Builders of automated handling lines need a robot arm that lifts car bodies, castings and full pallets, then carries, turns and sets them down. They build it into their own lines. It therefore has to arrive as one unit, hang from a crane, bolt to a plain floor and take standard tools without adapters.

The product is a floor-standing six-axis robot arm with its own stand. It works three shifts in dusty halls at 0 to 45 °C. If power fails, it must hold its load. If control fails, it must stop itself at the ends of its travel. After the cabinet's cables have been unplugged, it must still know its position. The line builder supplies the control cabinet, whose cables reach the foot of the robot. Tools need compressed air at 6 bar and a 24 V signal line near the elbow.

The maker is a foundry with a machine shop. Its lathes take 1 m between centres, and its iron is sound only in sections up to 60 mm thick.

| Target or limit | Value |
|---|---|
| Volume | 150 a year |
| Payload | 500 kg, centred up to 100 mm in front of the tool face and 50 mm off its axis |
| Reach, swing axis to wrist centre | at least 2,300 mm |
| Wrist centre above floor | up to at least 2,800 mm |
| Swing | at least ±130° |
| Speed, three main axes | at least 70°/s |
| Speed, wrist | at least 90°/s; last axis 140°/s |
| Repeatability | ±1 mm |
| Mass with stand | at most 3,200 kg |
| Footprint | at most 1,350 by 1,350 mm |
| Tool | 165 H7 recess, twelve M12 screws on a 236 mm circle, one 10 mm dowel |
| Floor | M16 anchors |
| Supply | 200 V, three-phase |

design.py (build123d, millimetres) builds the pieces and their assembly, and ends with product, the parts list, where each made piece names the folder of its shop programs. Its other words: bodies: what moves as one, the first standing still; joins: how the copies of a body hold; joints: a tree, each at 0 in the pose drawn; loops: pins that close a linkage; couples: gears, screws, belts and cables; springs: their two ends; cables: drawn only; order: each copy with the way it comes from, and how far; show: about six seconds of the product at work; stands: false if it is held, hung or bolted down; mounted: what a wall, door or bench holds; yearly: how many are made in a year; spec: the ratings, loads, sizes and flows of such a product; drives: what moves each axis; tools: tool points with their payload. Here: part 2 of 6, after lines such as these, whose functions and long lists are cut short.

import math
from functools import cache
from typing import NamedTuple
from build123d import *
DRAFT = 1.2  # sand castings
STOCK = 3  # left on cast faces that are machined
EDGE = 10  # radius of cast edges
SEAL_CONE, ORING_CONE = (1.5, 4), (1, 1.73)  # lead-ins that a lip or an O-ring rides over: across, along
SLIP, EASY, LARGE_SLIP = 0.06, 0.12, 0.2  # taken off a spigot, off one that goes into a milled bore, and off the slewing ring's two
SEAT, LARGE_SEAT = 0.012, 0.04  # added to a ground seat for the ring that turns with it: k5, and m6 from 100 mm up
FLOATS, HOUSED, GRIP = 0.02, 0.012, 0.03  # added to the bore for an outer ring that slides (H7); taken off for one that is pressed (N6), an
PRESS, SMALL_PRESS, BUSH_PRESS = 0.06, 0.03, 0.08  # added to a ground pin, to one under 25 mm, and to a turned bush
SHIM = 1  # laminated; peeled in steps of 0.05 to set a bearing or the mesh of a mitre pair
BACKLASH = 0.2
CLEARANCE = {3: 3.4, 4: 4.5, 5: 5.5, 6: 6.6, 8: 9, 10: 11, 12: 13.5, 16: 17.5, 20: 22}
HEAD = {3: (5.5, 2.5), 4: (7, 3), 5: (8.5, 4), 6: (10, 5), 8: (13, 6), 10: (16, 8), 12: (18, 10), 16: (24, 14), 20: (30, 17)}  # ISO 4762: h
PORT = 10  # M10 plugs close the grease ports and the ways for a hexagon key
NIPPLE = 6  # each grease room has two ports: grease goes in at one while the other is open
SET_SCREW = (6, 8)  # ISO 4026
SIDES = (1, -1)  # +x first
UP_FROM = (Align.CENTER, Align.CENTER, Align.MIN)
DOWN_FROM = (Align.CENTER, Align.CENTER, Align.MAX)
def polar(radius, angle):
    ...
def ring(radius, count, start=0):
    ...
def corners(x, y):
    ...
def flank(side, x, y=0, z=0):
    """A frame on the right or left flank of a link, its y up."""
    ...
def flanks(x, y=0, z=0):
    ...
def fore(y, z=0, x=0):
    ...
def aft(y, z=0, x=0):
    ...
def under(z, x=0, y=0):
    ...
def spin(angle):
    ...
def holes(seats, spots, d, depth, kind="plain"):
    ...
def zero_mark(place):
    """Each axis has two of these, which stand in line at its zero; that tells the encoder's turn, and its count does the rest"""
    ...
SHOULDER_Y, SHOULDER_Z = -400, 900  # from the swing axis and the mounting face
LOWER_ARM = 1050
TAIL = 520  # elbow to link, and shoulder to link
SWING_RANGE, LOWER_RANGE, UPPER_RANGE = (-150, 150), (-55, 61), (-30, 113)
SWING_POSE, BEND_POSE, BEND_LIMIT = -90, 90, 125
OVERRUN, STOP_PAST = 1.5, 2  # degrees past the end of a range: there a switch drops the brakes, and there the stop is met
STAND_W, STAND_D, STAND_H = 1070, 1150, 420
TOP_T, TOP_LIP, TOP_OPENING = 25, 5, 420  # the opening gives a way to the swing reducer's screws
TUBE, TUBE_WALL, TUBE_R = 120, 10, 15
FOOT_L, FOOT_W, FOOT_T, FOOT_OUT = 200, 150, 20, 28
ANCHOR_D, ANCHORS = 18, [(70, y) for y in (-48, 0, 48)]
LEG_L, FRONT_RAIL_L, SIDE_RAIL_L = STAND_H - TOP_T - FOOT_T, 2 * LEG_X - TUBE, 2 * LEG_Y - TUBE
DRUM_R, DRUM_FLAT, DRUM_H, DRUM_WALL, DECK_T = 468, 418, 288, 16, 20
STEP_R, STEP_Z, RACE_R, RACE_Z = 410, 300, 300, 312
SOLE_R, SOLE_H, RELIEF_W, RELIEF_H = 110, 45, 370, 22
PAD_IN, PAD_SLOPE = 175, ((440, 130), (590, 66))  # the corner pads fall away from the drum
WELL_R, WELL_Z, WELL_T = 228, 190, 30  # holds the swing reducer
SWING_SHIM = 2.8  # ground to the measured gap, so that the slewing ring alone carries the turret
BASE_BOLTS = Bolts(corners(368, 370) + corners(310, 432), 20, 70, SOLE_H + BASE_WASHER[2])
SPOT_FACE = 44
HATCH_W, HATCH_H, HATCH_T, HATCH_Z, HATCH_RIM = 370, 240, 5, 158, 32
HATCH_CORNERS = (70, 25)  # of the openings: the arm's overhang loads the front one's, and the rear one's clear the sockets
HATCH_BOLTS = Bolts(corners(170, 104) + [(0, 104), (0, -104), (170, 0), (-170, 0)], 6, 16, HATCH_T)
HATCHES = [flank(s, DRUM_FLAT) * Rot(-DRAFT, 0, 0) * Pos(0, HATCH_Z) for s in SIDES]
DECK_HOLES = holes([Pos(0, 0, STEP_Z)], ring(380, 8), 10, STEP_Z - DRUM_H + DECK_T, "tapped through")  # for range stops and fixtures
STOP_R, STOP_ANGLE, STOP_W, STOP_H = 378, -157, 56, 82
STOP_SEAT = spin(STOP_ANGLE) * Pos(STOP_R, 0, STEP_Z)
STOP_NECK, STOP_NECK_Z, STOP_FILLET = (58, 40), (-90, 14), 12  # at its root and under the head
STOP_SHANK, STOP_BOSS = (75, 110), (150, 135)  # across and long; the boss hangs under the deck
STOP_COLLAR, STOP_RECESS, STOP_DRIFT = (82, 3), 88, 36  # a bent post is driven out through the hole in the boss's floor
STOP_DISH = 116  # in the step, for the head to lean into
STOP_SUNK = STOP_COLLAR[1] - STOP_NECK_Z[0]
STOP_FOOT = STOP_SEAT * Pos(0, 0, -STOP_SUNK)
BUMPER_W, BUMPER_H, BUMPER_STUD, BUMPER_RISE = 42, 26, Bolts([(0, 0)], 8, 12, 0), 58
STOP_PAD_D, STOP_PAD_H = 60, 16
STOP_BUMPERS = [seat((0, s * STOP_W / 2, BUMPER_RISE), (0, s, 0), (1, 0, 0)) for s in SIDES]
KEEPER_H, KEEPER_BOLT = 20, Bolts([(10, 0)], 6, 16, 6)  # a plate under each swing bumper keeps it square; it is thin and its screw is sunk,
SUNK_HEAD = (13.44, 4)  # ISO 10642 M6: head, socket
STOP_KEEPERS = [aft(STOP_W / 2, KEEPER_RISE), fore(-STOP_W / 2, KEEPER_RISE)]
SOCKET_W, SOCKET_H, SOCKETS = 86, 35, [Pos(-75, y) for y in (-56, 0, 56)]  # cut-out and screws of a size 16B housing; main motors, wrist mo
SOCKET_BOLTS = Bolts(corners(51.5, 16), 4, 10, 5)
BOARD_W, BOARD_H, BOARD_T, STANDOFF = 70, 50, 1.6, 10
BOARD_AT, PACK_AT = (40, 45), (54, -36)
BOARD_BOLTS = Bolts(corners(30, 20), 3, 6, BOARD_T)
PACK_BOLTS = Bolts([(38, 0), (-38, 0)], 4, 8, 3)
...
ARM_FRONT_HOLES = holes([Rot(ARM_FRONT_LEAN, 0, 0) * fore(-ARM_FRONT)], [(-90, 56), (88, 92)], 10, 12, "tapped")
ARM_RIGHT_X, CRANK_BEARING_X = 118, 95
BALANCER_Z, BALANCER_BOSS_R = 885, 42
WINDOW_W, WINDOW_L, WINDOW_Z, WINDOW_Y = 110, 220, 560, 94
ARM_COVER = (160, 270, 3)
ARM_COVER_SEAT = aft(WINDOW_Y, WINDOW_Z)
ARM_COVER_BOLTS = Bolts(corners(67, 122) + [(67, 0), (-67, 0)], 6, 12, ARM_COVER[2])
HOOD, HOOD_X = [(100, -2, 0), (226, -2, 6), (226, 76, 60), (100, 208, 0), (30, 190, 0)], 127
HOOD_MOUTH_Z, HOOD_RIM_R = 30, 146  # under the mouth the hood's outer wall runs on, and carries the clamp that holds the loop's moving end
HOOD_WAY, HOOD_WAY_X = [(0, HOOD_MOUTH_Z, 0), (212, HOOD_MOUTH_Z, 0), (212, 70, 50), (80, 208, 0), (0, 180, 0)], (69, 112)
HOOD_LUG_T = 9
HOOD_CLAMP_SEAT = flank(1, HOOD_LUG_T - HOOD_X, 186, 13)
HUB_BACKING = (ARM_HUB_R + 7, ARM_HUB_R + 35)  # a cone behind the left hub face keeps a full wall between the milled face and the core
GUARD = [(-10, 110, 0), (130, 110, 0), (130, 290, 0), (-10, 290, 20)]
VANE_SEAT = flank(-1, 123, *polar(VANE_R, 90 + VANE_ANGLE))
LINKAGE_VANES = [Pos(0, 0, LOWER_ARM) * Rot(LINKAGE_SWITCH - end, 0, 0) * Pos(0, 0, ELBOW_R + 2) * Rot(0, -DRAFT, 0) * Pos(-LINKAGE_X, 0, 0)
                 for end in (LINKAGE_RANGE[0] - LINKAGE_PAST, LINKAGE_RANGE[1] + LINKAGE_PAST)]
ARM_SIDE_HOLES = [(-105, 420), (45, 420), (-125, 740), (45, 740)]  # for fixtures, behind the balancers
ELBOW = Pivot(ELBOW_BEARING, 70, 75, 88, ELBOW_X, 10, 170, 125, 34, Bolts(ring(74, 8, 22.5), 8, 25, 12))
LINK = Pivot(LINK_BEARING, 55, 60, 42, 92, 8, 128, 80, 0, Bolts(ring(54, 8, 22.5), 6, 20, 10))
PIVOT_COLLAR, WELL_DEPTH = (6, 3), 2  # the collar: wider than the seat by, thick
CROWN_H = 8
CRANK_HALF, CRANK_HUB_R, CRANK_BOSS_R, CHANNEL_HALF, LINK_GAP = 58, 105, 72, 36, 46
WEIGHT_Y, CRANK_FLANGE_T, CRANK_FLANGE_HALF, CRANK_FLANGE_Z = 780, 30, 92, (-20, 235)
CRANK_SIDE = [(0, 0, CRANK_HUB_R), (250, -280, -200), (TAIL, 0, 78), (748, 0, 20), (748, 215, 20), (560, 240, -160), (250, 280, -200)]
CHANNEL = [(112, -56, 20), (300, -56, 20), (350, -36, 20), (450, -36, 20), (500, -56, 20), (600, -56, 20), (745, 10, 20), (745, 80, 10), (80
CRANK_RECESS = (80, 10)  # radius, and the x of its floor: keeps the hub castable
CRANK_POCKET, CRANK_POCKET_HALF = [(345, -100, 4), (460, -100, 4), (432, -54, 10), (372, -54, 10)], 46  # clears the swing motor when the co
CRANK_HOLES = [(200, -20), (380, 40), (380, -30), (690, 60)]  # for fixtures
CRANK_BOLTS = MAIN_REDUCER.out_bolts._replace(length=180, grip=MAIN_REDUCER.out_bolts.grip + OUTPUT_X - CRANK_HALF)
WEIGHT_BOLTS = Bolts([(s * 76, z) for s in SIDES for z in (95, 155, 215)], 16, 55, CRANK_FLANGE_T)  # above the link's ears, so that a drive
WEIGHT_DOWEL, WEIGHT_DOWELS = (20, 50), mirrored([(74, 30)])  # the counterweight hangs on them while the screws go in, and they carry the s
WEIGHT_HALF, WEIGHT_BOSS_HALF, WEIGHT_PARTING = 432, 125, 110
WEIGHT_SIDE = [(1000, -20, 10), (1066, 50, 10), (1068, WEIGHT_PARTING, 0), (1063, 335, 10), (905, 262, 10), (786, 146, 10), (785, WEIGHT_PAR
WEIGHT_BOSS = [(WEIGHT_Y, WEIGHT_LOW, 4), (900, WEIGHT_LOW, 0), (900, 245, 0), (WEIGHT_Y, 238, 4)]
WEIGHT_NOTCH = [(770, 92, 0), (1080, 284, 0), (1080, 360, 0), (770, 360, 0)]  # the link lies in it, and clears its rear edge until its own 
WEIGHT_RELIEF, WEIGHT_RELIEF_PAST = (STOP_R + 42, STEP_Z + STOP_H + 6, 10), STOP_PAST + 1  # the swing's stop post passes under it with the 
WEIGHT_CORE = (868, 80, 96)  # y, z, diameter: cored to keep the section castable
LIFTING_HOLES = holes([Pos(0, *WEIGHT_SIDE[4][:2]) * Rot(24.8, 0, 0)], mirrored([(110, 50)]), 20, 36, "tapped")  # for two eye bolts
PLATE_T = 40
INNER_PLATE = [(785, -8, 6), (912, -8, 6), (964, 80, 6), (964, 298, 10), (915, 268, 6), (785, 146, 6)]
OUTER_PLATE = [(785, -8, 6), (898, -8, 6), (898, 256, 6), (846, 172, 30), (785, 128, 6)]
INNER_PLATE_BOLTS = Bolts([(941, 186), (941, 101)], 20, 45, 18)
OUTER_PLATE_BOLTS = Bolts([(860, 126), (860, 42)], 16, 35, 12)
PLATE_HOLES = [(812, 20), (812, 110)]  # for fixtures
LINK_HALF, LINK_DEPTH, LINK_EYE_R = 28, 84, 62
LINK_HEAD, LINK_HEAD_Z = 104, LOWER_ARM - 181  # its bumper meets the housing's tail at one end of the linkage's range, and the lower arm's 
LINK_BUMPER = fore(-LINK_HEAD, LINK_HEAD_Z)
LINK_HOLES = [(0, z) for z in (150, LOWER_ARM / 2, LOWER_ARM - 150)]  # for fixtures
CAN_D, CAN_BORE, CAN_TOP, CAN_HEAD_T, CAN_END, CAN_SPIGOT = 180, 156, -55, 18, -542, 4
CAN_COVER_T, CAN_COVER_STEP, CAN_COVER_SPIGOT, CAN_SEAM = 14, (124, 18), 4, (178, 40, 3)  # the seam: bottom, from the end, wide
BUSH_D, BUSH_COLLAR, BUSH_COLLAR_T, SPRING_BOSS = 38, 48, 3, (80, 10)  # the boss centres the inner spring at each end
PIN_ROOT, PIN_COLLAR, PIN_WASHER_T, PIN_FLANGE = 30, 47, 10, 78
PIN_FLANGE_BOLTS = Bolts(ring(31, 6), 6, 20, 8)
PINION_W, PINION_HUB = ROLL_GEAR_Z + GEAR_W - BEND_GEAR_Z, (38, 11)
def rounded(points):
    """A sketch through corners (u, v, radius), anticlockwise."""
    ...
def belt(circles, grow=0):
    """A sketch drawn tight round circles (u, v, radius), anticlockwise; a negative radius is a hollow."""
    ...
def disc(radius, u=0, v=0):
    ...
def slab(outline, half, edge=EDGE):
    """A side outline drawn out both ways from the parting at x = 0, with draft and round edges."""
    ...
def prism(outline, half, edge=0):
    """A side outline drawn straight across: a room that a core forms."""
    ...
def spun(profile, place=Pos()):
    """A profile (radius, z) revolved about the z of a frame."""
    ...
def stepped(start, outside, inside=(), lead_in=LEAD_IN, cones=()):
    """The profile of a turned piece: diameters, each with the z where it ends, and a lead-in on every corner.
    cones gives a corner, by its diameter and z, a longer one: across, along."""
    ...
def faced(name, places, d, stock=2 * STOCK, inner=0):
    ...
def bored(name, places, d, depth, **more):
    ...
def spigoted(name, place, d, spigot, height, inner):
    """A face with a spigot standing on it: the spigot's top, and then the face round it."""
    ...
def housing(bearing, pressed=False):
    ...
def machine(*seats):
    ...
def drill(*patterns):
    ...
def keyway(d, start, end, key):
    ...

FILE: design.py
def keyseat(d, key, *heights):
    for z in heights:
        with BuildSketch(Plane.YZ.offset(d / 2 - key.sunk)) as sketch:
            with Locations((0, z)):
                SlotOverall(key.length, key.width, rotation=90)
        extrude(sketch.sketch, key.height, mode=Mode.SUBTRACT)


def tooth_half(module, teeth, radius):
    """Half the angle that an involute tooth of 20 degrees spans at a radius."""
    pitch = module * teeth / 2
    roll = [math.acos(min(1, pitch * math.cos(math.radians(20)) / r)) for r in (pitch, radius)]
    return math.degrees((math.pi * module / 2 - BACKLASH) / 2 / pitch + math.tan(roll[0]) - roll[0] - math.tan(roll[1]) + roll[1])


@cache
def gear(module, teeth):
    """The outline of a spur gear, one tooth on +x."""
    pitch = module * teeth / 2
    root, tip, step = pitch - 1.25 * module, pitch + module, 360 / teeth
    face = [(r, tooth_half(module, teeth, r)) for r in (pitch + k * module for k in (5 / teeth - 0.95, -0.4, 0, 0.5, 1))]
    foot = (root, face[0][1] + math.degrees((0.25 + 2.5 / teeth) * module / root))
    with BuildLine() as tooth:
        for way in SIDES:
            side = Spline([polar(r, way * a) for r, a in face])
            TangentArc(side @ 0, polar(root, way * foot[1]), tangent=-(side % 0))
        RadiusArc(polar(tip, -face[-1][1]), polar(tip, face[-1][1]), -tip)
        RadiusArc(polar(root, foot[1]), polar(root, step - foot[1]), -root)
    outline = Face(Wire([edge.rotate(Axis.Z, step * k) for k in range(teeth) for edge in tooth.edges()]))
    return outline if outline.normal_at().Z > 0 else -outline


def meshed(phase, teeth, toward, mate_teeth):
    """The angle at which a gear meshes with one that stands at phase; toward points from that one to it."""
    return toward + 180 + 180 / mate_teeth - (phase - toward) * teeth / mate_teeth


def turned(profile, *patterns):
    with BuildPart() as part:
        with BuildSketch(Plane.XZ):
            Polygon(*profile, align=None)
        revolve(axis=Axis.Z)
        drill(*patterns)
    return part.part


def plate(outline, thickness, *patterns):
    with BuildPart() as part:
        extrude(outline, thickness)
        drill(*patterns)
    return part.part


# ================================================================ stand
STAND_TOP_HOLES = BASE_BOLTS.tapped(Pos(0, 0, TOP_T), through=TOP_T)


def stand_top_outline():
    with BuildSketch() as sketch:
        RectangleRounded(STAND_W, STAND_D, 8)
        Circle(TOP_OPENING / 2, mode=Mode.SUBTRACT)
    return sketch.sketch


def make_stand_top():
    return plate(stand_top_outline(), TOP_T, STAND_TOP_HOLES)


def box_tube(length):
    with BuildPart() as part:
        with BuildSketch():
            RectangleRounded(TUBE, TUBE, TUBE_R)
            RectangleRounded(TUBE - 2 * TUBE_WALL, TUBE - 2 * TUBE_WALL, TUBE_R - TUBE_WALL, mode=Mode.SUBTRACT)
        extrude(amount=length)
        drill(vent(length))
    return part.part


def vent(length):
    """Lets the air out of a tube that is welded shut"""
    return holes([flank(1, TUBE / 2, 0, length / 2)], [(0, 0)], 6, TUBE_WALL)


def make_stand_leg():
    return box_tube(LEG_L)


def make_front_rail():
    return box_tube(FRONT_RAIL_L)


def make_side_rail():
    return box_tube(SIDE_RAIL_L)


def foot_outline():
    with BuildSketch() as sketch:
        RectangleRounded(FOOT_L, FOOT_W, 8)
        with Locations(*ANCHORS):
            Circle(ANCHOR_D / 2, mode=Mode.SUBTRACT)
    return sketch.sketch


def make_stand_foot():
    return plate(foot_outline(), FOOT_T)


# ================================================================ base
WELL_FACE = Pos(0, 0, WELL_Z - SWING_SHIM)
BASE_SEATS = [
    *spigoted("slewing ring face", Pos(0, 0, RACE_Z), 2 * RACE_R + 10, SLEW_BORE, SLEW_SPIGOT_H, 2 * WELL_R),
    faced("reducer face", [WELL_FACE], SWING_REDUCER.carrier + 10),
    faced("face under the screw heads", [under(WELL_Z - WELL_T)], SWING_REDUCER.carrier - 30),
    faced("washer seats", [Pos(*spot, SOLE_H) for spot in BASE_BOLTS.spots], SPOT_FACE),
    bored("room for the reducer's pilot", [WELL_FACE], SWING_REDUCER.pilot + 1, PILOT_H - 1),  # the slewing ring sets the axis, and the output is screwed down last
    bored("tube seal seat", [WELL_FACE], TUBE_SEAL[1], WELL_T),
    faced("dish for the stop block's head", [STOP_SEAT * Pos(0, 0, DRUM_H + 1 - STEP_Z)], STOP_DISH, STEP_Z - DRUM_H),
    faced("recess for the stop block's neck and collar", [STOP_FOOT], STOP_RECESS, STOP_SUNK),
]
STOP_BORE = bored("stop block seat", [STOP_FOOT], STOP_SHANK[0], STOP_SHANK[1] + 1)
BASE_HOLES = [
    BASE_BOLTS._replace(grip=SOLE_H).clear(),
    SLEW_IN_BOLTS.tapped(Pos(0, 0, RACE_Z)),
    SWING_REDUCER.out_bolts.clear(under(WELL_Z)),
    holes(HATCHES, HATCH_BOLTS.spots, HATCH_BOLTS.size, DRUM_WALL + 3, "tapped"),
    SWING_INLET,
    EARTH_BOLT.tapped(EARTH_SEAT),
    SWITCH_BOLTS.tapped(SWING_SWITCH_SEAT),
    BASE_CLAMP.bolts.tapped(CLAMP_SEAT),
    zero_mark(spin(DOG_MIDDLE - SWING_POSE) * Pos(DOG_R + 2, 0, STEP_Z)),
]


def drum_plan(shrink=0):
    with BuildSketch() as sketch:
        Circle(DRUM_R - shrink)
        Rectangle(2 * (DRUM_FLAT - shrink), 3 * DRUM_R, mode=Mode.INTERSECT)
        fillet(sketch.vertices(), 25)
    return sketch.sketch


@cache
def base_rough():
    """The base as its pattern forms it, drawn upward off the sole."""
    lean, floor, top = math.tan(math.radians(DRAFT)), WELL_FACE.position.Z + STOCK, RACE_Z + SLEW_SPIGOT_H + STOCK
    with BuildPart() as pads:
        with BuildSketch(Plane.XY.offset(-STOCK)):
            RectangleRounded(2 * (DRUM_FLAT - 1), 2 * (DRUM_R + 2), SOLE_R)
        extrude(amount=PAD_SLOPE[0][1] + STOCK, taper=DRAFT)
        add(spun([(0, -STOCK), (PAD_SLOPE[1][0], -STOCK), *PAD_SLOPE[::-1], (0, PAD_SLOPE[0][1])]), mode=Mode.INTERSECT)
        with BuildSketch(Plane.XY.offset(SOLE_H)):
            Rectangle(2 * PAD_IN, 3 * DRUM_R)
        extrude(amount=100, taper=-3, mode=Mode.SUBTRACT)
        with BuildSketch(Plane.XY.offset(SOLE_H + 2)):
            for sx, sy in corners(1, 1):
                Polygon(*[(sx * x, sy * y) for x, y in ((275, 425), (362, 335), (450, 335), (450, 500), (275, 500))][::sx * sy], align=None)
        extrude(amount=100, taper=-5, mode=Mode.SUBTRACT)  # room for the bolt heads
    with BuildPart() as part:
        extrude(Plane.XY.offset(-STOCK) * drum_plan(-STOCK * lean), DRUM_H + STOCK, taper=DRAFT)
        fillet(part.faces().sort_by(Axis.Z)[-1].edges(), EDGE)
        add(pads.part)
        add(spun([(0, DRUM_H - 5), (STEP_R, DRUM_H - 5), (STEP_R - 4, STEP_Z), (RACE_R + 2, STEP_Z), (RACE_R, RACE_Z + STOCK), (0, RACE_Z + STOCK)]))
        add(spun([(0, RACE_Z), (SLEW_BORE / 2 + STOCK + 1, RACE_Z), (SLEW_BORE / 2 + STOCK, top), (0, top)]))
        add(spun([(0, floor), (WELL_R - 6, floor), (WELL_R, floor + 7), (WELL_R + 4, top), (0, top)]), mode=Mode.SUBTRACT)
    return part.part


@cache
def base_core():
    """The room under the deck, the two hatch openings and the relief between the pads."""
    floor = WELL_Z - WELL_T - STOCK
    with BuildPart() as part:
        extrude(Plane.XY.offset(-10) * drum_plan(DRUM_WALL), DRUM_H - DECK_T + 10, taper=DRAFT)
        fillet(part.faces().sort_by(Axis.Z)[-1].edges(), EDGE)
        add(spun([(0, floor), (WELL_R + 6, floor), (WELL_R + 18, floor + 12), (WELL_R + 22, DRUM_H - DECK_T - 10), (WELL_R + 34, DRUM_H - DECK_T + 2), (0, DRUM_H)]), mode=Mode.SUBTRACT)
        for hatch, corner in zip(HATCHES, HATCH_CORNERS):
            with BuildSketch(hatch):
                RectangleRounded(HATCH_W - 2 * HATCH_RIM, HATCH_H - 2 * HATCH_RIM, corner)
            extrude(amount=2 * DRUM_WALL, both=True)
        with Locations(STOP_FOOT):
            Cylinder(STOP_BOSS[0] / 2, 2 * STOP_BOSS[1], mode=Mode.SUBTRACT)
            Cylinder(STOP_SHANK[0] / 2 - STOCK, 2 * (STOP_SHANK[1] + 1))
            Cylinder(STOP_DRIFT / 2, STOP_BOSS[1] + 5, align=DOWN_FROM)
        with Locations(STOP_FOOT * Pos(0, 0, STOCK)):
            Cylinder(STOP_RECESS / 2 - STOCK, STOP_SUNK + 10, align=UP_FROM)
        with BuildSketch(Plane.XZ):
            RectangleRounded(RELIEF_W, 2 * RELIEF_H, 8)
        extrude(amount=DRUM_R + 20, both=True)
        with Locations((0, 0, floor - 1)):
            Cylinder(TUBE_SEAL[1] / 2 - STOCK, WELL_T + 20, align=UP_FROM)
    return part.part


def make_base():
    with BuildPart() as part:
        add(base_rough())
        add(base_core(), mode=Mode.SUBTRACT)
        split(bisect_by=Plane.XY)  # the sole
        machine(*BASE_SEATS, STOP_BORE)
        drill(DECK_HOLES, *BASE_HOLES)
    return part.part


def make_base_cover():
    with BuildSketch() as outline:
        RectangleRounded(HATCH_W, HATCH_H, 10)
    return plate(outline.sketch, HATCH_T, HATCH_BOLTS.clear())


CONNECTOR_PLATE_HOLES = [
    SOCKET_BOLTS.tapped(*[Pos(0, 0, HATCH_T) * at for at in SOCKETS], through=HATCH_T),
    PACK_BOLTS.tapped(Pos(*PACK_AT, HATCH_T), through=HATCH_T),
    holes([Pos(*BOARD_AT, HATCH_T)], BOARD_BOLTS.spots, 4.2, HATCH_T),  # press-in standoffs
    holes([Pos(0, 0, HATCH_T)], [AIR_INLET], FITTING[0], HATCH_T, "tapped fine"),
]


def make_connector_plate(drilled=True):
    with BuildSketch() as outline:
        RectangleRounded(HATCH_W, HATCH_H, 10)
        with Locations(*SOCKETS):
            RectangleRounded(SOCKET_W, SOCKET_H, 3, mode=Mode.SUBTRACT)
    return plate(outline.sketch, HATCH_T, HATCH_BOLTS.clear(), *(CONNECTOR_PLATE_HOLES if drilled else []))


def make_battery_board():
    with BuildSketch() as outline:
        RectangleRounded(BOARD_W, BOARD_H, 2)
    return plate(outline.sketch, BOARD_T, holes([Pos(0, 0, BOARD_T)], BOARD_BOLTS.spots, 3.2, BOARD_T))


STOP_BLOCK_PROFILE = stepped(-STOP_SUNK - STOP_SHANK[1], [(STOP_SHANK[0] + SMALL_PRESS, -STOP_SUNK), (STOP_COLLAR[0], STOP_H)], lead_in=1)

STOP_BLOCK_THREADS = [BUMPER_STUD.tapped(*STOP_BUMPERS), KEEPER_BOLT.tapped(*STOP_KEEPERS)]


def stop_block_outline():
    with BuildSketch() as sketch:
        RectangleRounded(STOP_W, STOP_W, 7)
    return sketch.sketch


def stop_neck_room():
    """What is turned away round the neck: radius and height."""
    (root, top), (low, high) = STOP_NECK, STOP_NECK_Z
    return rounded([(root / 2, low, STOP_FILLET), (STOP_COLLAR[0], low, 0), (STOP_COLLAR[0], high, 0), (top / 2, high, STOP_FILLET)])


def make_stop_block():
    """A post that is pressed into the base; it is renewed after a crash."""
    with BuildPart() as part:
        add(turned(STOP_BLOCK_PROFILE))
        extrude(disc(STOP_COLLAR[0]) - stop_block_outline(), STOP_H, mode=Mode.SUBTRACT)
        revolve(Plane.XZ * stop_neck_room(), Axis.Z, mode=Mode.SUBTRACT)
        drill(*STOP_BLOCK_THREADS)
    return part.part


def keeper_outline():
    with BuildSketch() as sketch:
        RectangleRounded(BUMPER_W, KEEPER_H, 2)
    return sketch.sketch


def make_bumper_keeper():
    with BuildPart() as part:
        extrude(keeper_outline(), KEEPER_BOLT.grip)
        with Locations(*KEEPER_BOLT.heads()):
            CounterSinkHole(CLEARANCE[KEEPER_BOLT.size] / 2, SUNK_HEAD[0] / 2, counter_sink_angle=90)
    return part.part


def swing_shim_outline():
    with BuildSketch() as sketch:
        Circle(SWING_REDUCER.carrier / 2)
        Circle(SWING_REDUCER.pilot / 2 + 0.5, mode=Mode.SUBTRACT)
        with Locations(*SWING_REDUCER.out_bolts.spots):
            Circle(CLEARANCE[SWING_REDUCER.out_bolts.size] / 2, mode=Mode.SUBTRACT)
        with Locations(SWING_INLET_SPOT):
            Circle(GREASE_WAY / 2, mode=Mode.SUBTRACT)
    return sketch.sketch


def make_swing_shim():
    """Goes in degreased, with a bead of anaerobic sealant round its openings."""
    return plate(swing_shim_outline(), SWING_SHIM)


CABLE_TUBE_PROFILE = stepped(0, [(CABLE_TUBE[0] + PRESS, CABLE_TUBE[2])], [(CABLE_TUBE[1], CABLE_TUBE[2])], cones={(CABLE_TUBE[0] + PRESS, 0): SEAL_CONE})
MOUTH_PROFILE = stepped(-MOUTH_COLLAR_T, [(CABLE_TUBE[0], 0), (CABLE_TUBE[1] + BUSH_PRESS, MOUTH_L)], [(MOUTH_BORE, MOUTH_L)], cones={(MOUTH_BORE, -MOUTH_COLLAR_T): (5, 7)})
CAM_BORE = bored("tube seat", [Pos(0, 0, CAM_T)], CABLE_TUBE[0] + PRESS + SLIP, CAM_T)
CAM_THREAD = holes([flank(-1, CAM_R, 0, CAM_T / 2)], [(0, 0)], SET_SCREW[0], CAM_R - CABLE_TUBE[0] / 2 + 1, "tapped through")


def make_cable_tube():
    """Keeps the harness out of the swing gear's grease"""
    return turned(CABLE_TUBE_PROFILE)


def make_tube_mouth():
    """A flared bush that the harness leaves the cable tube by"""
    return turned(MOUTH_PROFILE)


def cam_outline():
    with BuildSketch() as sketch:
        Circle(LOBE_R)
        Polygon((0, 0), polar(2 * LOBE_R, -LOBE_HALF), polar(2 * LOBE_R, LOBE_HALF), align=None, mode=Mode.INTERSECT)
        Circle(CAM_R)
        fillet([v for v in sketch.vertices() if v.X > 0 and abs(v.Y) > 1], 2)
    return sketch.sketch


def make_swing_cam():
    with BuildPart() as part:
        extrude(cam_outline(), CAM_T)
        machine(CAM_BORE)
        drill(CAM_THREAD)
    return part.part


def hub_thread(d, width, hub):
    """For the set screw that keeps a pinion on its motor's shaft."""
    return holes([aft(hub[0] / 2, width + hub[1] / 2)], [(0, 0)], SET_SCREW[0], (hub[0] - d) / 2 + 1, "tapped through")


SWING_PINION_THREAD, PINION_THREAD = hub_thread(MAIN_MOTOR.shaft, SWING_GEAR_W, SWING_HUB), hub_thread(WRIST_MOTOR.shaft, PINION_W, PINION_HUB)


def keyed_gear(module, teeth, width, d, key, hubs=(), threads=()):
    """A spur gear from z = 0; each step of its hub has a diameter and a height above the teeth."""
    top = width + (hubs[-1][1] if hubs else 0)
    with BuildPart() as part:
        extrude(gear(module, teeth), width)
        for across, height in hubs:
            Cylinder(across / 2, width + height, align=UP_FROM)
        machine(bored("bore", [Pos(0, 0, top), under(0)], d, top))
        keyway(d, 0, top, key)
        drill(*threads)
    return part.part


def make_swing_pinion():
    return keyed_gear(SWING_MODULE, SWING_PINION, SWING_GEAR_W, MAIN_MOTOR.shaft, MAIN_MOTOR.key, [SWING_HUB], [SWING_PINION_THREAD])


def make_swing_wheel():
    return keyed_gear(SWING_MODULE, SWING_WHEEL, SWING_GEAR_W, SWING_SLEEVE, SWING_KEY)


# ================================================================ turret
CHEEKS = flanks(CHEEK_X, SHOULDER_Y, SHOULDER_Z)
EARS = flanks(EAR_X, SHOULDER_Y, SHOULDER_Z + EAR_RISE)
TURRET_FIXTURE_HOLES = [
    *[holes([flank(s, TURRET_HALF)], [(s * y, z) for y, z in TURRET_SIDE_HOLES], 10, TURRET_HALF - TURRET_RIM_X + 2, "tapped through") for s in SIDES],
    holes([Pos(0, 0, TURRET_Z + TURRET_T)], TURRET_FLANGE_HOLES, 9, TURRET_T + STOCK + SLEW_SPIGOT_H),
]
REDUCER_SEAT_DEPTH = CHEEK_X - OUTPUT_X - MAIN_REDUCER.case_from + 1
TURRET_SEATS = [
    faced("cheek", CHEEKS, 2 * CHEEK_R + 4),
    *[bored("reducer seat", [cheek], MAIN_REDUCER.case[0][0] + play, REDUCER_SEAT_DEPTH, in_line=True) for cheek, play in zip(CHEEKS, (CRANK_SIDE_PLAY, 0))],
    bored("seal seat", CHEEKS, MAIN_SEAL[1], CHEEK_X - CHEEK_IN + 1),
    faced("lifting bracket pad", BRACKET_SEATS, BRACKET_FOOT[0] + 44),
    faced("balancer ear", EARS, 2 * EAR_R + 12),
    bored("balancer pin seat", EARS, EYE_BEARING[0], EAR_X - EAR_IN + 1, in_line=True),
    faced("skirt", [under(SKIRT_Z)], SKIRT_D + 10),
    *spigoted("slewing ring face", under(TURRET_Z), SLEW_D + 8, SLEW_CENTRING, SLEW_SPIGOT_H - 1, SLEW_CENTRING - 34),
    bored("swing reducer seat", [under(SKIRT_Z)], SWING_REDUCER.case[2][0], 12, mouth=ORING_CONE),
    bored("swing motor seat", [SWING_MOTOR_SEAT], MAIN_MOTOR.spigot, FLOOR_Z - GEAR_ROOM_Z + 1),
]
TUBE_BORE = bored("cable tube seat", [under(GEAR_ROOM_Z)], CABLE_TUBE[0], TUBE_SEAT)
TURRET_TOP_SEATS = [faced("bumper seats", ARM_BUMPERS, BUMPER_W + 20), faced("eye bolt seats", FRONT_EYES, EYE_SEAT, 14)]
TURRET_HOLES = [
    MAIN_REDUCER.case_bolts.tapped(*CHEEKS),
    holes([under(TURRET_Z)], [(x, -y) for x, y in SLEW_OUT_BOLTS.spots], CLEARANCE[SLEW_OUT_BOLTS.size], TURRET_T),
    SWING_REDUCER.case_bolts.tapped(under(SKIRT_Z)),
    MAIN_MOTOR.bolts.tapped(SWING_MOTOR_SEAT),
    SWING_OUTLET,
    BUMPER_STUD.tapped(*DOG_BUMPERS, *ARM_BUMPERS, *STOP_PADS),
    KEEPER_BOLT.tapped(*DOG_KEEPERS),
    LOOP_CLAMP.bolts.tapped(LOOP_CLAMP_SEAT),
    SWITCH_BOLTS.tapped(*SWITCH_SEATS),
    PIN_FLANGE_BOLTS.tapped(*EARS),
    holes(FRONT_EYES, [(0, 0)], EYE_THREAD, 42, "tapped"),
    BRACKET_BOLTS.tapped(*BRACKET_SEATS),
    holes(BRACKET_SEATS, BRACKET_DOWELS, BRACKET_DOWEL[0], BRACKET_DOWEL[1] / 2 + 1, "reamed"),
    zero_mark(spin(DOG_MIDDLE) * flank(1, DOG_R, 0, DOG_Z + 6)),
    zero_mark(SHOULDER_AXIS * Rot(LOWER_MARK, 0, 0) * Pos(CHEEK_IN + 8, 0, CHEEK_R + 2.5)),
]


def under_chin(inward=0, upward=0):
    """All that lies in front of the neck and under the chin's cone."""
    (neck, low), (rim, high) = [(r - inward, z + upward) for r, z in CHIN_CONE]
    with BuildPart() as part:
        with BuildSketch(Plane.XZ):
            Polygon((neck, TURRET_Z), (rim, TURRET_Z), (rim, high), (neck, low), align=None)
        revolve(axis=-Axis.Z, revolution_arc=180)
    return part.part


@cache
def turret_top():
    """All of the turret above its flange, drawn sideways off the parting."""
    with BuildPart() as beam:
        add(slab(rounded(TURRET_BEAM), BEAM_HALF))
        with BuildSketch(Plane.XZ):
            with Locations(*[(s * BEAM_HALF, TURRET_BEAM[0][1]) for s in SIDES]):
                RegularPolygon(BEAM_BEVEL, 4)
        extrude(amount=700, mode=Mode.SUBTRACT)
    with BuildPart() as neck:
        with BuildSketch(Plane.XZ):
            flange = TURRET_Z + TURRET_T
            add(rounded([(0, TURRET_Z + 10, 0), (NECK_R + 18, TURRET_Z + 10, 0), (NECK_R + 18, flange - 1, 0), (NECK_R + 1, flange + 1, NECK_BLEND),
                         (NECK_R - 10, NECK_Z - 4, 0), (NECK_R - 18, NECK_Z, 0), (0, NECK_Z + 10, 0)]))
        revolve(axis=Axis.Z)
        Box(2 * TURRET_HALF - 4, 3 * NECK_R, 3 * NECK_Z, mode=Mode.INTERSECT)
    with BuildPart() as part:
        add(slab(rounded(TURRET_SIDE), TURRET_HALF))
        add(under_chin(), mode=Mode.SUBTRACT)
        add(slab(disc(CHEEK_R + 5, SHOULDER_Y, SHOULDER_Z), CHEEK_X + STOCK, 0))
        add(slab(rounded(BRACKET_PAD), CHEEK_X + STOCK, 0))
        add(slab(rounded(TURRET_BOX), BOX_HALF, 8))
        add(beam.part)
        add(neck.part)
        add(slab(belt([(SHOULDER_Y, SHOULDER_Z + EAR_RISE, EAR_R + 4), (SHOULDER_Y, SHOULDER_Z + 100, 70)]), EAR_X + STOCK, 0))
    return part.part


@cache
def turret_foot():
    """Flange, skirt, spigot and dog, and the bosses under the counterweight's pads: cores form them all."""
    with BuildPart() as part:
        add(spun([(0, SKIRT_Z - STOCK), (SKIRT_D / 2, SKIRT_Z - STOCK), (SKIRT_D / 2 + 2, TURRET_Z - STOCK), (SLEW_D / 2, TURRET_Z - STOCK), (SLEW_D / 2, TURRET_Z + TURRET_T - 5), (SLEW_D / 2 - 5, TURRET_Z + TURRET_T), (0, TURRET_Z + TURRET_T)]))
        add(sleeve(SLEW_D, SLEW_CENTRING - 26, TURRET_Z - SLEW_SPIGOT_H + 1 - STOCK, TURRET_Z, 0))
        with Locations(*STOP_PADS[2:]):
            Cylinder(STOP_PAD_D / 2 + 4, 60, align=DOWN_FROM)
        with BuildSketch(Plane.XZ.rotated((0, 0, DOG_FROM))):
            top, inner = TURRET_Z + TURRET_T, SLEW_D / 2 + 8
            Polygon((inner, DOG_Z), (DOG_R, DOG_Z), (DOG_R, top), (inner - 20, top), (inner - 20, TURRET_Z), (inner, TURRET_Z), align=None)
        revolve(axis=Axis.Z, revolution_arc=DOG_TO - DOG_FROM)
    return part.part


@cache
def turret_core():
    with BuildPart() as sides:
        add(prism(rounded(SIDE_ROOM) - rounded(TURRET_RIM), TURRET_HALF - TURRET_WALL, 8))
        add(prism(rounded(SIDE_ROOM), TURRET_RIM_X, 8))
        add(prism(disc(CHEEK_R, SHOULDER_Y, SHOULDER_Z), CHEEK_X), mode=Mode.SUBTRACT)
    with BuildPart() as tub:
        with Locations((0, 0, FLOOR_Z - 2)):
            Cylinder(NECK_R - 38, 65, align=UP_FROM)
        with Locations(SWING_MOTOR_SEAT):
            Box(SWING_PAD, SWING_PAD, 2 * STOCK, mode=Mode.SUBTRACT)
        Box(2 * (TURRET_HALF - TURRET_WALL) - 2, 3 * NECK_R, 3 * NECK_Z, mode=Mode.INTERSECT)
        add(prism(rounded(TURRET_RIM), CHEEK_X) - prism(rounded(TURRET_RIM), TURRET_RIM_X), mode=Mode.SUBTRACT)
    with BuildPart() as between:
        with Locations((0, SHOULDER_Y, SHOULDER_Z + CHEEK_R - 45)):
            Box(2 * EAR_IN, 200, 200, align=UP_FROM)
        add(prism(disc(CHEEK_R + 4, SHOULDER_Y, SHOULDER_Z), CHEEK_X), mode=Mode.SUBTRACT)
        with Locations((0, TURRET_BEAM[0][0] - 10, BEAM_Z)):
            Box(2 * LUG_IN, 92, 100, align=(Align.CENTER, Align.MIN, Align.MIN))
        with Locations(*[(s * (LUG_IN - BEAM_NOTCH[0] / 2), TURRET_BEAM[0][0] - 10, BEAM_Z) for s in SIDES]):
            Box(BEAM_NOTCH[0], 92, 2 * BEAM_NOTCH[1], align=(Align.CENTER, Align.MIN, Align.CENTER))
    with BuildPart() as part:
        add(prism(rounded(ARM_ROOM), CHEEK_IN))
        add(sides.part)
        add(under_chin(18, 12), mode=Mode.SUBTRACT)
        with BuildSketch(Plane.XZ.offset(-ARM_BUMPER[1])):
            for s in SIDES:
                Polygon(*[(s * x, z) for x, z in LEDGE][::s], align=None)
        extrude(amount=LEDGE_W / 2, both=True, mode=Mode.SUBTRACT)
        for stop, across, along in ((FRONT_STOP, 2 * CHEEK_IN, 200), (WEIGHT_STOP, 2 * NECK_R, 180)):
            with Locations(stop):
                Box(across, along, 40, align=UP_FROM)
        add(tub.part)
        extrude(Plane.YZ.offset(-FENCE_X[1]) * rounded(FENCE), FENCE_X[1] - FENCE_X[0], mode=Mode.SUBTRACT)
        with Locations(LOOP_CLAMP_SEAT):
            Box(LOOP_CLAMP.across, LOOP_CLAMP.along + 4, LOOP_CLAMP_SEAT.position.Z - FLOOR_Z + 10, align=DOWN_FROM, mode=Mode.SUBTRACT)
        add(between.part)
        add(prism(rounded(LUG_POCKET), LUG_POCKET_X[1]) - prism(disc(CHEEK_R, *LUG_POCKET[0][:2]), LUG_POCKET_X[0]))
        add(prism(disc(MAIN_SEAL[1] / 2 - STOCK, SHOULDER_Y, SHOULDER_Z), CHEEK_X + 20))
        for cheek in CHEEKS:
            with Locations(cheek * Pos(0, 0, OUTPUT_X + MAIN_REDUCER.case_from - CHEEK_X + 2)):
                Cylinder(MAIN_REDUCER.case[0][0] / 2 - STOCK, 115, align=UP_FROM)
        add(prism(disc(GROMMET / 2, *GROMMET_AT), CHEEK_X + 20))
        with Locations((0, 0, GEAR_ROOM_Z)):
            Cylinder(SWING_REDUCER.case[2][0] / 2 - STOCK, 80, align=DOWN_FROM)
        for place, d in ((Pos(0, 0, FLOOR_Z), CABLE_TUBE[0]), (SWING_MOTOR_SEAT, MAIN_MOTOR.spigot)):
            with Locations(place):
                Cylinder(d / 2 - STOCK, 70)
    return part.part


def make_turret():
    with BuildPart() as part:
        add(turret_top())
        add(turret_foot())
        add(turret_core(), mode=Mode.SUBTRACT)
        with Locations(SWING_MOTOR_SEAT):
            Box(SWING_PAD + 2, SWING_PAD + 2, 2 * STOCK, align=UP_FROM, mode=Mode.SUBTRACT)
        machine(*TURRET_SEATS, TUBE_BORE, *TURRET_TOP_SEATS)
        drill(*TURRET_FIXTURE_HOLES, *TURRET_HOLES)
    return part.part


BRACKET_EYE, BRACKET_FACE = (REAR_EYE[0] - CHEEK_X, REAR_EYE[1] - BRACKET_Y), flank(1, 0, 0, BRACKET_T / 2)
BRACKET_HEADS = holes([BRACKET_FACE * Pos(0, 0, BRACKET_FOOT[1])], BRACKET_BOLTS.spots, HEAD[BRACKET_BOLTS.size][0] + 2, BRACKET_FOOT[1] - BRACKET_BOLTS.grip)
BRACKET_HOLES = [
    BRACKET_BOLTS.clear(BRACKET_FACE),
    holes([flank(-1, 0, 0, BRACKET_T / 2)], BRACKET_DOWELS, BRACKET_DOWEL[0], BRACKET_DOWEL[1] / 2, "reamed"),
    holes([Pos(0, 0, BRACKET_T)], [BRACKET_EYE], EYE_THREAD, BRACKET_T, "tapped through"),
]


def bracket_outline():
    """From the middle of the joint face: x outward, y backward."""
    (length, thick), corner, hollow = BRACKET_FOOT, 4, 30
    end = length / 2 - corner
    with BuildSketch() as sketch:
        add(belt([(-STOCK - corner, -end, corner), (thick - corner, -end, corner), (thick + hollow, end - 25, -hollow), (*BRACKET_EYE, BRACKET_TIP), (-STOCK - corner, end - 12, corner)]))
        split(bisect_by=Plane.YZ.offset(-STOCK))
    return sketch.sketch


def make_lifting_bracket():
    """Turned over, it fits the left flank."""
    with BuildPart() as part:
        extrude(bracket_outline(), BRACKET_T)
        split(bisect_by=Plane.YZ)  # the joint face
        drill(BRACKET_HEADS, *BRACKET_HOLES)
    return part.part


CARRIER_PORTS = holes([Pos(0, 0, CARRIER_STEP)], GREASE_PORTS, PORT, CARRIER_STEP - CARRIER_T, "tapped through")
CARRIER_SEATS = [
    faced("reducer face", [under(0)], 2 * CHEEK_R + 4),
    bored("reducer spigot seat", [under(0)], MAIN_REDUCER.case[2][0], 7, mouth=ORING_CONE, in_line=True),
    faced("motor face", [Pos(0, 0, CARRIER_H)], 1.4 * CARRIER_SQUARE),
    faced("face under the screw heads", [Pos(0, 0, CARRIER_T)], 2 * CHEEK_R + 4, inner=2 * CARRIER_STEP_R + 8),
    bored("motor seat", [Pos(0, 0, CARRIER_H)], MAIN_MOTOR.spigot, CARRIER_H - CARRIER_T, in_line=True),
]
CARRIER_HOLES = [
    holes([Pos(0, 0, CARRIER_T)], MAIN_REDUCER.case_bolts.spots, CLEARANCE[12], CARRIER_T),
    MAIN_MOTOR.bolts.tapped(Pos(0, 0, CARRIER_H)),
    CARRIER_KEY_WAY,
]


@cache
def carrier_rough():
    inner = MAIN_REDUCER.case[2][0] / 2 - STOCK
    with BuildPart() as part:
        add(spun([(0, -STOCK), (CHEEK_R, -STOCK), (CHEEK_R - 1, CARRIER_T + STOCK), (CARRIER_STEP_R + 1, CARRIER_T + STOCK), (CARRIER_STEP_R, CARRIER_STEP - 4), (CARRIER_STEP_R - 4, CARRIER_STEP), (0, CARRIER_STEP)]))
        with BuildSketch(Plane.XY.offset(CARRIER_STEP)):
            RectangleRounded(CARRIER_SQUARE, CARRIER_SQUARE, 18)
        extrude(amount=CARRIER_H + STOCK - CARRIER_STEP, taper=2 * DRAFT)
        add(spun([(0, -STOCK), (inner, -STOCK), (inner - 1, 4), (inner - 12, CARRIER_T), (72, CARRIER_T), (MAIN_MOTOR.spigot / 2 - STOCK, CARRIER_H - 14), (MAIN_MOTOR.spigot / 2 - STOCK - 1, CARRIER_H + STOCK), (0, CARRIER_H + STOCK)]), mode=Mode.SUBTRACT)
    return part.part


def make_motor_carrier():
    with BuildPart() as part:
        add(carrier_rough())
        machine(*CARRIER_SEATS)
        drill(CARRIER_PORTS, *CARRIER_HOLES)
    return part.part


# ================================================================ lower arm
ELBOW_EARS = flanks(ELBOW_X, 0, LOWER_ARM)
BALANCER_BOSSES = flanks(EAR_X, 0, BALANCER_Z)
ARM_FIXTURE_HOLES = [holes([flank(s, 140)], [(s * y, z) for y, z in ARM_SIDE_HOLES], 10, 36, "tapped through") for s in SIDES]
ARM_SEATS = [
    faced("hub face", [flank(1, ARM_RIGHT_X), flank(-1, OUTPUT_X)], 2 * ARM_HUB_R + 10, 12),
    bored("crank bearing seat", [flank(1, ARM_RIGHT_X)], CRANK_BEARING[1] + 2 * FLOATS, ARM_RIGHT_X - CRANK_BEARING_X + 1, in_line=True),  # the outer ring floats
    bored("reducer pilot", [flank(-1, OUTPUT_X)], MAIN_REDUCER.pilot, OUTPUT_X - SLOT_HALF + 1, in_line=True),
    faced("elbow ear", ELBOW_EARS, 2 * ELBOW_R + 6),
    bored("elbow bearing seats", ELBOW_EARS, housing(ELBOW_BEARING, pressed=True), ELBOW_X - FORK_HALF + 1, in_line=True),
    faced("balancer boss", BALANCER_BOSSES, 2 * BALANCER_BOSS_R + 10),
    bored("balancer pin seat", BALANCER_BOSSES, EYE_BEARING[0], PIN_ROOT + 2, in_line=True),
    faced("vane seat", [VANE_SEAT], 26),
]
ARM_HOLES = [
    MAIN_REDUCER.out_bolts.tapped(flank(-1, OUTPUT_X)),
    ELBOW.bolts.tapped(*ELBOW_EARS),
    ARM_COVER_BOLTS.tapped(ARM_COVER_SEAT, through=ARM_WALL),
    VANE_BOLT.tapped(VANE_SEAT, *LINKAGE_VANES),
    PIN_FLANGE_BOLTS.tapped(*BALANCER_BOSSES),
    HOOD_CLAMP.bolts.tapped(HOOD_CLAMP_SEAT * Pos(0, 0, -HOOD_LUG_T) * Rot(180, 0, 0), through=HOOD_LUG_T),
    ARM_FRONT_HOLES,
]
ARM_MARKS = [zero_mark(Rot(LOWER_MARK, 0, 0) * flank(1, ARM_HALF + 3.5, 0, CHEEK_R + 10)),
             zero_mark(Pos(0, 0, LOWER_ARM) * Rot(UPPER_MARK, 0, 0) * Pos(-FORK_HALF - 7, 0, ELBOW_R + 2))]


def flared(outline, half, edge):
    """The arm's box, which widens toward the elbow."""
    with BuildPart() as part:
        extrude(Plane.YZ * outline, half + 30, taper=DRAFT)
        split(bisect_by=Plane((half, 0, 0), z_dir=(polar(1, ARM_FLARE)[0], 0, -polar(1, ARM_FLARE)[1])), keep=Keep.BOTTOM)
        fillet(part.faces().sort_by(Axis.X)[-1].edges(), edge)
        mirror(about=Plane.YZ)
    return part.part

@cache
def lower_arm_rough():
    with BuildPart() as part:
        add(flared(belt(ARM_SIDE, 2), ARM_HALF, 14))
        add(slab(disc(ARM_HUB_R - 6), OUTPUT_X + 2 * STOCK, 0))
        add(slab(rounded(ARM_LUG), ARM_LUG_X, 6))
        add(slab(spin(STOP_PAST - LOWER_RANGE[0]) * rounded(ARM_NOSE), ARM_NOSE_X, 3))
        add(slab(disc(ELBOW_R + 2, 0, LOWER_ARM), ELBOW_X + STOCK, 0))
        add(slab(disc(BALANCER_BOSS_R + 4, 0, BALANCER_Z), EAR_X + STOCK, 0))
        add(split(slab(rounded(HOOD), HOOD_X, 6), Plane.YZ, keep=Keep.BOTTOM, mode=Mode.PRIVATE))
    return part.part


def arm_room():
    """The inside of the box, less the bulkhead and the ears' roots; the harness's way joins its two parts."""
    with BuildPart() as part:
        add(flared(belt(ARM_SIDE, 2 - ARM_WALL), ARM_HALF - ARM_WALL, 8))
        split(bisect_by=Plane.XY.offset(FORK_GAP[0][1] + 10), keep=Keep.BOTTOM)
        split(bisect_by=Plane.YZ)
        for x, height in ((0, ARM_WALL), (FORK_HALF, ELBOW_R)):
            with Locations((x, 0, FORK_FLOOR_Z)):
                Box(ELBOW_X, 4 * ARM_HUB_R, height, align=(Align.MIN, Align.CENTER, Align.MIN), mode=Mode.SUBTRACT)
        fillet(part.edges().filter_by_position(Axis.Z, FORK_FLOOR_Z - 1, FORK_FLOOR_Z + ARM_WALL + 1).filter_by_position(Axis.X, 1, ELBOW_X), FORK_FILLET)
        mirror(about=Plane.YZ)
        with BuildSketch(Plane.XY.offset(FORK_FLOOR_Z)):
            with Locations((0, FORK_WAY_Y)):
                RectangleRounded(*FORK_WAY)
        extrude(amount=ARM_WALL)
        fillet([edge for face in part.faces().filter_by(Axis.Z) for wire in face.inner_wires() for edge in wire.edges()], FORK_FILLET)
    return part.part


@cache
def lower_arm_core():
    hubs = belt([(0, -20, 150), (0, 10, 124)])
    with BuildPart() as room:
        add(arm_room())
        add(prism(hubs, 150), mode=Mode.SUBTRACT)
        with Locations((0, 0, ARM_WEB[1])):
            Box(ARM_WEB[0], 400, ARM_WEB[2] - ARM_WEB[1], align=UP_FROM, mode=Mode.SUBTRACT)
        extrude(Plane.YZ.offset(-HOOD_WAY_X[0]) * rounded(GUARD), HOOD_WAY_X[0] - SLOT_HALF, mode=Mode.SUBTRACT)
    with BuildPart() as slot:
        add(prism(rounded(CRANK_SLOT), SLOT_HALF))
        with Locations((SLOT_STEP[0], 0, SLOT_STEP[1])):
            Box(100, 200, 60, align=(Align.MAX, Align.MAX, Align.MIN), mode=Mode.SUBTRACT)
        add(prism(disc(CRANK_HUB_R + 11), SLOT_HALF))
    with BuildPart() as part:
        add(room.part)
        extrude(Plane.YZ.offset(-HOOD_WAY_X[1]) * (rounded(HOOD_WAY) - hubs), HOOD_WAY_X[1] - HOOD_WAY_X[0])
        with Locations(flank(-1, OUTPUT_X - ARM_WALL)):
            Cone(*HUB_BACKING, ARM_WALL, align=UP_FROM, mode=Mode.SUBTRACT)
        add(slot.part)
        add(prism(rounded(FORK_GAP), FORK_HALF))
        add(prism(disc(ELBOW_BEARING[1] / 2 - STOCK, 0, LOWER_ARM), ELBOW_X + 20))
        with Locations(flank(1, 0)):
            Cylinder(CRANK_BEARING[1] / 2 - 9, 150, align=UP_FROM)
        with Locations(flank(-1, 0)):
            Cylinder(MAIN_REDUCER.pilot / 2 - STOCK, 150, align=UP_FROM)
        with BuildSketch(ARM_COVER_SEAT):
            RectangleRounded(WINDOW_W, WINDOW_L, 20)
        extrude(amount=-40)
        with BuildSketch(ARM_COVER_SEAT):
            RectangleRounded(ARM_COVER[0] + 8, ARM_COVER[1] + 8, 14)
        extrude(amount=20)
        with BuildSketch(Plane.YZ):
            with Locations((ARM_HUB_R, HOOD_MOUTH_Z)):
                Rectangle(HOOD[1][0], 2 * HOOD_MOUTH_Z, align=(Align.MIN, Align.MAX))
            Circle(HOOD_RIM_R, mode=Mode.SUBTRACT)
        extrude(amount=HOOD_CLAMP_SEAT.position.X)  # room for the clamp
        with Locations(VANE_SEAT):
            Cone(9, 18, ARM_WALL, align=DOWN_FROM, mode=Mode.SUBTRACT)  # a boss for the vane's thread
    return part.part


def make_lower_arm():
    with BuildPart() as part:
        add(lower_arm_rough())
        add(lower_arm_core(), mode=Mode.SUBTRACT)
        machine(*ARM_SEATS)
        drill(*ARM_FIXTURE_HOLES, *ARM_HOLES, *ARM_MARKS)
    return part.part


def make_arm_cover():
    with BuildSketch() as outline:
        RectangleRounded(*ARM_COVER[:2], 10)
    return plate(outline.sketch, ARM_COVER[2], ARM_COVER_BOLTS.clear())


def bearing_x(pivot):
    """Where a pivot's bearings begin, from the middle."""
    return pivot.ear - pivot.spigot - SHIM - pivot.bearing[2]


def pin_profile(pivot):
    shoulder, end, (wider, thick) = bearing_x(pivot), bearing_x(pivot) + pivot.bearing[2], PIVOT_COLLAR
    steps = [(pivot.bearing[0] + SEAT, -shoulder), (pivot.track, -pivot.middle), (pivot.pin + PRESS, pivot.middle), (pivot.pin + wider, pivot.middle + thick),
             (pivot.track, shoulder), (pivot.bearing[0] + SEAT, end)]
    return stepped(-end, steps, cones={(pivot.track, s * shoulder): SEAL_CONE for s in SIDES})


def nipple_z(pivot):
    return pivot.bolts.grip + CROWN_H - WELL_DEPTH * bool(pivot.well)


def cap_profile(pivot):
    top, outer = pivot.bolts.grip + CROWN_H, pivot.bearing[1]
    inside = [(outer - 14, 2 - pivot.spigot / 2), (0, nipple_z(pivot))] + [(pivot.well, top)] * bool(pivot.well)
    return stepped(-pivot.spigot, [(outer - EASY, 0), (pivot.cap, pivot.bolts.grip), (pivot.crown, top)], inside, 1)


def cap_holes(pivot):
    """For the screws, for the nipple, and two threads that jack the cap out."""
    circle = math.hypot(*pivot.bolts.spots[0])
    return [pivot.bolts.clear(), holes([Pos(0, 0, nipple_z(pivot))], [(0, 0)], NIPPLE, nipple_z(pivot) + pivot.spigot / 2, "tapped through"),
            holes([Pos(0, 0, pivot.bolts.grip)], ring(circle, 2, 135 * bool(pivot.well)), 6, pivot.bolts.grip, "tapped through")]


def make_elbow_pin():
    return turned(pin_profile(ELBOW))


def make_link_pin():
    return turned(pin_profile(LINK))


def make_elbow_cap():
    return turned(cap_profile(ELBOW), *cap_holes(ELBOW))


def make_link_cap():
    return turned(cap_profile(LINK), *cap_holes(LINK))


# ================================================================ crank, link and counterweight
HUB_L = OUTPUT_X - CRANK_HALF
CRANK_HUB_PROFILE = stepped(
    -PILOT_H, [(MAIN_REDUCER.pilot - SLIP, 0), (CRANK_BEARING[0] + 12, CRANK_BEARING_X - CRANK_HALF), (CRANK_BEARING[0] + LARGE_SEAT, HUB_L)],
    [(70, HUB_L - PILOT_H - 1), (MAIN_REDUCER.pilot, HUB_L)], 1)
CRANK_HUB_HOLES = holes([Pos(0, 0, HUB_L)], CRANK_BOLTS.spots, CLEARANCE[CRANK_BOLTS.size], HUB_L)


def make_crank_hub():
    """Carries the reducer's torque through the lower arm's right leg to the crank"""
    return turned(CRANK_HUB_PROFILE, CRANK_HUB_HOLES)


LINK_EARS = flanks(LINK.ear, TAIL)
WEIGHT_SEAT = fore(WEIGHT_Y)
CRANK_FIXTURE_HOLES = [holes([flank(s, CRANK_HALF)], [(s * y, z) for y, z in CRANK_HOLES], 9, CRANK_HALF - CHANNEL_HALF + 2) for s in SIDES]
LINK_SEATS = [
    faced("link ear", LINK_EARS, 2 * CRANK_BOSS_R + 10),
    bored("link bearing seats", LINK_EARS, housing(LINK_BEARING, pressed=True), LINK.ear - LINK_GAP + 1, in_line=True),
]
CRANK_SEATS = [faced("hub face", flanks(CRANK_HALF), 2 * CRANK_HUB_R), bored("hub pilot", [flank(1, CRANK_HALF)], MAIN_REDUCER.pilot, PILOT_H + 1), *LINK_SEATS]
CRANK_DRILLED = [
    CRANK_BOLTS.tapped(flank(1, CRANK_HALF)),
    LINK.bolts.tapped(*LINK_EARS),
    holes([aft(WEIGHT_Y)], WEIGHT_BOLTS.spots, CLEARANCE[WEIGHT_BOLTS.size], CRANK_FLANGE_T),
    holes([aft(WEIGHT_Y)], WEIGHT_DOWELS, WEIGHT_DOWEL[0], CRANK_FLANGE_T + 1, "reamed"),
]


@cache
def crank_rough():
    low, high = CRANK_FLANGE_Z
    front, back = WEIGHT_Y - CRANK_FLANGE_T - STOCK - 1, WEIGHT_Y + STOCK + 1
    with BuildPart() as part:
        add(slab(belt(CRANK_SIDE), CRANK_HALF - STOCK, 6))
        add(slab(disc(CRANK_HUB_R - 7), CRANK_HALF + STOCK, 0))
        add(slab(disc(CRANK_BOSS_R + 2, TAIL), LINK.ear + STOCK, 0))
        add(slab(rounded([(front, low - 4, 6), (back, low - 4, 6), (back, high + 4, 6), (front, high + 4, 6)]), CRANK_FLANGE_HALF, 0))
    return part.part


@cache
def crank_core():
    with BuildPart() as part:
        add(prism(rounded(CHANNEL), CHANNEL_HALF, 6))
        add(prism(rounded(CRANK_POCKET), CRANK_POCKET_HALF, 3))
        add(prism(disc(LINK_EYE_R + 6, TAIL), LINK_GAP))
        with Locations((0, TAIL, 0)):
            Box(2 * LINK_GAP, 2 * LINK_EYE_R + 8, 120, align=UP_FROM)
        add(prism(disc(LINK_BEARING[1] / 2 - STOCK, TAIL), LINK.ear + 20))
        add(prism(disc(MAIN_REDUCER.pilot / 2 - 6), CRANK_HALF + 20))
        with Locations(flank(-1, -CRANK_RECESS[1])):
            Cylinder(CRANK_RECESS[0], 2 * CRANK_HALF, align=UP_FROM)
    return part.part


def make_crank():
    with BuildPart() as part:
        add(crank_rough())
        add(crank_core(), mode=Mode.SUBTRACT)
        machine(*CRANK_SEATS)
        split(bisect_by=Plane(WEIGHT_SEAT))
        with Locations(*[flank(s, CRANK_HALF, WEIGHT_Y - CRANK_FLANGE_T - 10, 100) for s in SIDES]):
            Box(20, 400, 50, align=UP_FROM, mode=Mode.SUBTRACT)  # under the screw heads
        drill(*CRANK_FIXTURE_HOLES, *CRANK_DRILLED)
    return part.part


LINK_EYES = [place for z in (0, LOWER_ARM) for place in flanks(LINK.middle, 0, z)]
LINK_EYE_SEATS = [faced("eye face", LINK_EYES, 2 * LINK_EYE_R), bored("pin seat", LINK_EYES[::2], LINK.pin, 2 * LINK.middle + 1)]
LINK_FIXTURE_HOLES = holes([flank(1, LINK_HALF)], LINK_HOLES, 9, 2 * LINK_HALF)
LINK_BUMPER_THREAD = BUMPER_STUD.tapped(LINK_BUMPER)


@cache
def link_rough():
    waist, sweep, corner = LINK_DEPTH / 2, 200, 12
    back = [(waist + sweep, 160, -sweep), (waist + sweep, LOWER_ARM - 160, -sweep)]
    head = [(corner - LINK_HEAD, LINK_HEAD_Z + s * BUMPER_W / 2, corner) for s in SIDES]
    with BuildPart() as part:
        add(slab(belt([(0, 0, LINK_EYE_R), *back, (0, LOWER_ARM, LINK_EYE_R), *head, (-waist - 80, LINK_HEAD_Z - 125, -80), (-waist - sweep, 160, -sweep)]), LINK_HALF, 6))
        for z in (0, LOWER_ARM):
            add(slab(disc(LINK_EYE_R - 8, 0, z), LINK.middle + STOCK, 0))
    return part.part


def link_cores():
    return [prism(disc(LINK.pin / 2 - STOCK, 0, z), LINK.middle + 20) for z in (0, LOWER_ARM)]


def make_link():
    with BuildPart() as part:
        add(link_rough())
        add(link_cores(), mode=Mode.SUBTRACT)
        machine(*LINK_EYE_SEATS)
        drill(LINK_FIXTURE_HOLES, LINK_BUMPER_THREAD)
    return part.part


def handed(bolts, side):
    """A pattern given in y and z, as the flank on that side sees it."""
    return bolts._replace(spots=[(side * y, z) for y, z in bolts.spots])


COUNTERWEIGHT_HOLES = [
    WEIGHT_BOLTS.tapped(WEIGHT_SEAT),
    holes([WEIGHT_SEAT], WEIGHT_DOWELS, WEIGHT_DOWEL[0], WEIGHT_DOWEL[1] / 2, "reamed"),
    *[handed(INNER_PLATE_BOLTS, s).tapped(flank(s, WEIGHT_HALF)) for s in SIDES],
    LIFTING_HOLES,
]


@cache
def counterweight_rough():
    radius, height, corner = WEIGHT_RELIEF
    with BuildPart() as relief:
        Cylinder(radius, height, align=UP_FROM)
        fillet(relief.edges().sort_by(Axis.Z)[-1], corner)
    with BuildPart() as part:
        add(prism(rounded(WEIGHT_SIDE), WEIGHT_HALF))
        add(prism(rounded([(y - STOCK * (y == WEIGHT_Y), z, r) for y, z, r in WEIGHT_BOSS]), WEIGHT_BOSS_HALF))
        add(prism(rounded(WEIGHT_NOTCH), CHANNEL_HALF), mode=Mode.SUBTRACT)
        add((SHOULDER_AXIS * Rot(UPPER_RANGE[0] - WEIGHT_RELIEF_PAST, 0, 0)).inverse() * relief.part, mode=Mode.SUBTRACT)
        add(prism(disc(WEIGHT_CORE[2] / 2, *WEIGHT_CORE[:2]), WEIGHT_HALF), mode=Mode.SUBTRACT)
    return part.part


def make_counterweight():
    with BuildPart() as part:
        add(counterweight_rough())
        split(bisect_by=Plane(WEIGHT_SEAT), keep=Keep.BOTTOM)
        drill(*COUNTERWEIGHT_HOLES)
    return part.part


def weight_holes(bolts, side):
    """For the screws, for their heads, and for fixtures."""
    spots, top = handed(bolts, side).spots, [Pos(0, 0, PLATE_T)]
    return [holes(top, spots, CLEARANCE[bolts.size], PLATE_T), holes(top, spots, HEAD[bolts.size][0] + 3, PLATE_T - bolts.grip),
            holes(top, [(side * y, z) for y, z in PLATE_HOLES], 9, PLATE_T)]


def weight_outline(outline, side):
    return rounded([(side * y, z, r) for y, z, r in outline][::side])


def outer_weight_threads(side):
    return handed(OUTER_PLATE_BOLTS, side).tapped(Pos(0, 0, PLATE_T), through=PLATE_T)


def weight_plate(outline, bolts, side, *more):
    """An added weight for the 500 kg rating, on the right or left end of the counterweight."""
    return plate(weight_outline(outline, side), PLATE_T, *weight_holes(bolts, side), *more)


def make_right_inner_weight():
    return weight_plate(INNER_PLATE, INNER_PLATE_BOLTS, 1, outer_weight_threads(1))


def make_left_inner_weight():
    return weight_plate(INNER_PLATE, INNER_PLATE_BOLTS, -1, outer_weight_threads(-1))


def make_right_outer_weight():
    return weight_plate(OUTER_PLATE, OUTER_PLATE_BOLTS, 1)


def make_left_outer_weight():
    return weight_plate(OUTER_PLATE, OUTER_PLATE_BOLTS, -1)


# ================================================================ balancers
CAN_PROFILE = stepped(CAN_END, [(CAN_D, CAN_TOP - CAN_HEAD_T)], [(CAN_BORE, CAN_TOP - CAN_HEAD_T)], 1)
CAN_HEAD_PROFILE = stepped(CAN_TOP - CAN_HEAD_T - CAN_SPIGOT, [(CAN_BORE - 0.4, CAN_TOP - CAN_HEAD_T), (CAN_D, CAN_TOP)], lead_in=1)
CAN_COVER_PROFILE = stepped(-CAN_COVER_SPIGOT - SPRING_BOSS[1], [(SPRING_BOSS[0], -CAN_COVER_SPIGOT), (CAN_BORE - 0.3, 0), (CAN_D, CAN_COVER_T), CAN_COVER_STEP], [(BUSH_D, CAN_COVER_STEP[1])])
BUSH_END = CAN_COVER_STEP[1] + BUSH_COLLAR_T  # off the robot the rod's eye rests on it, and rod, cover and springs hold together as one cartridge
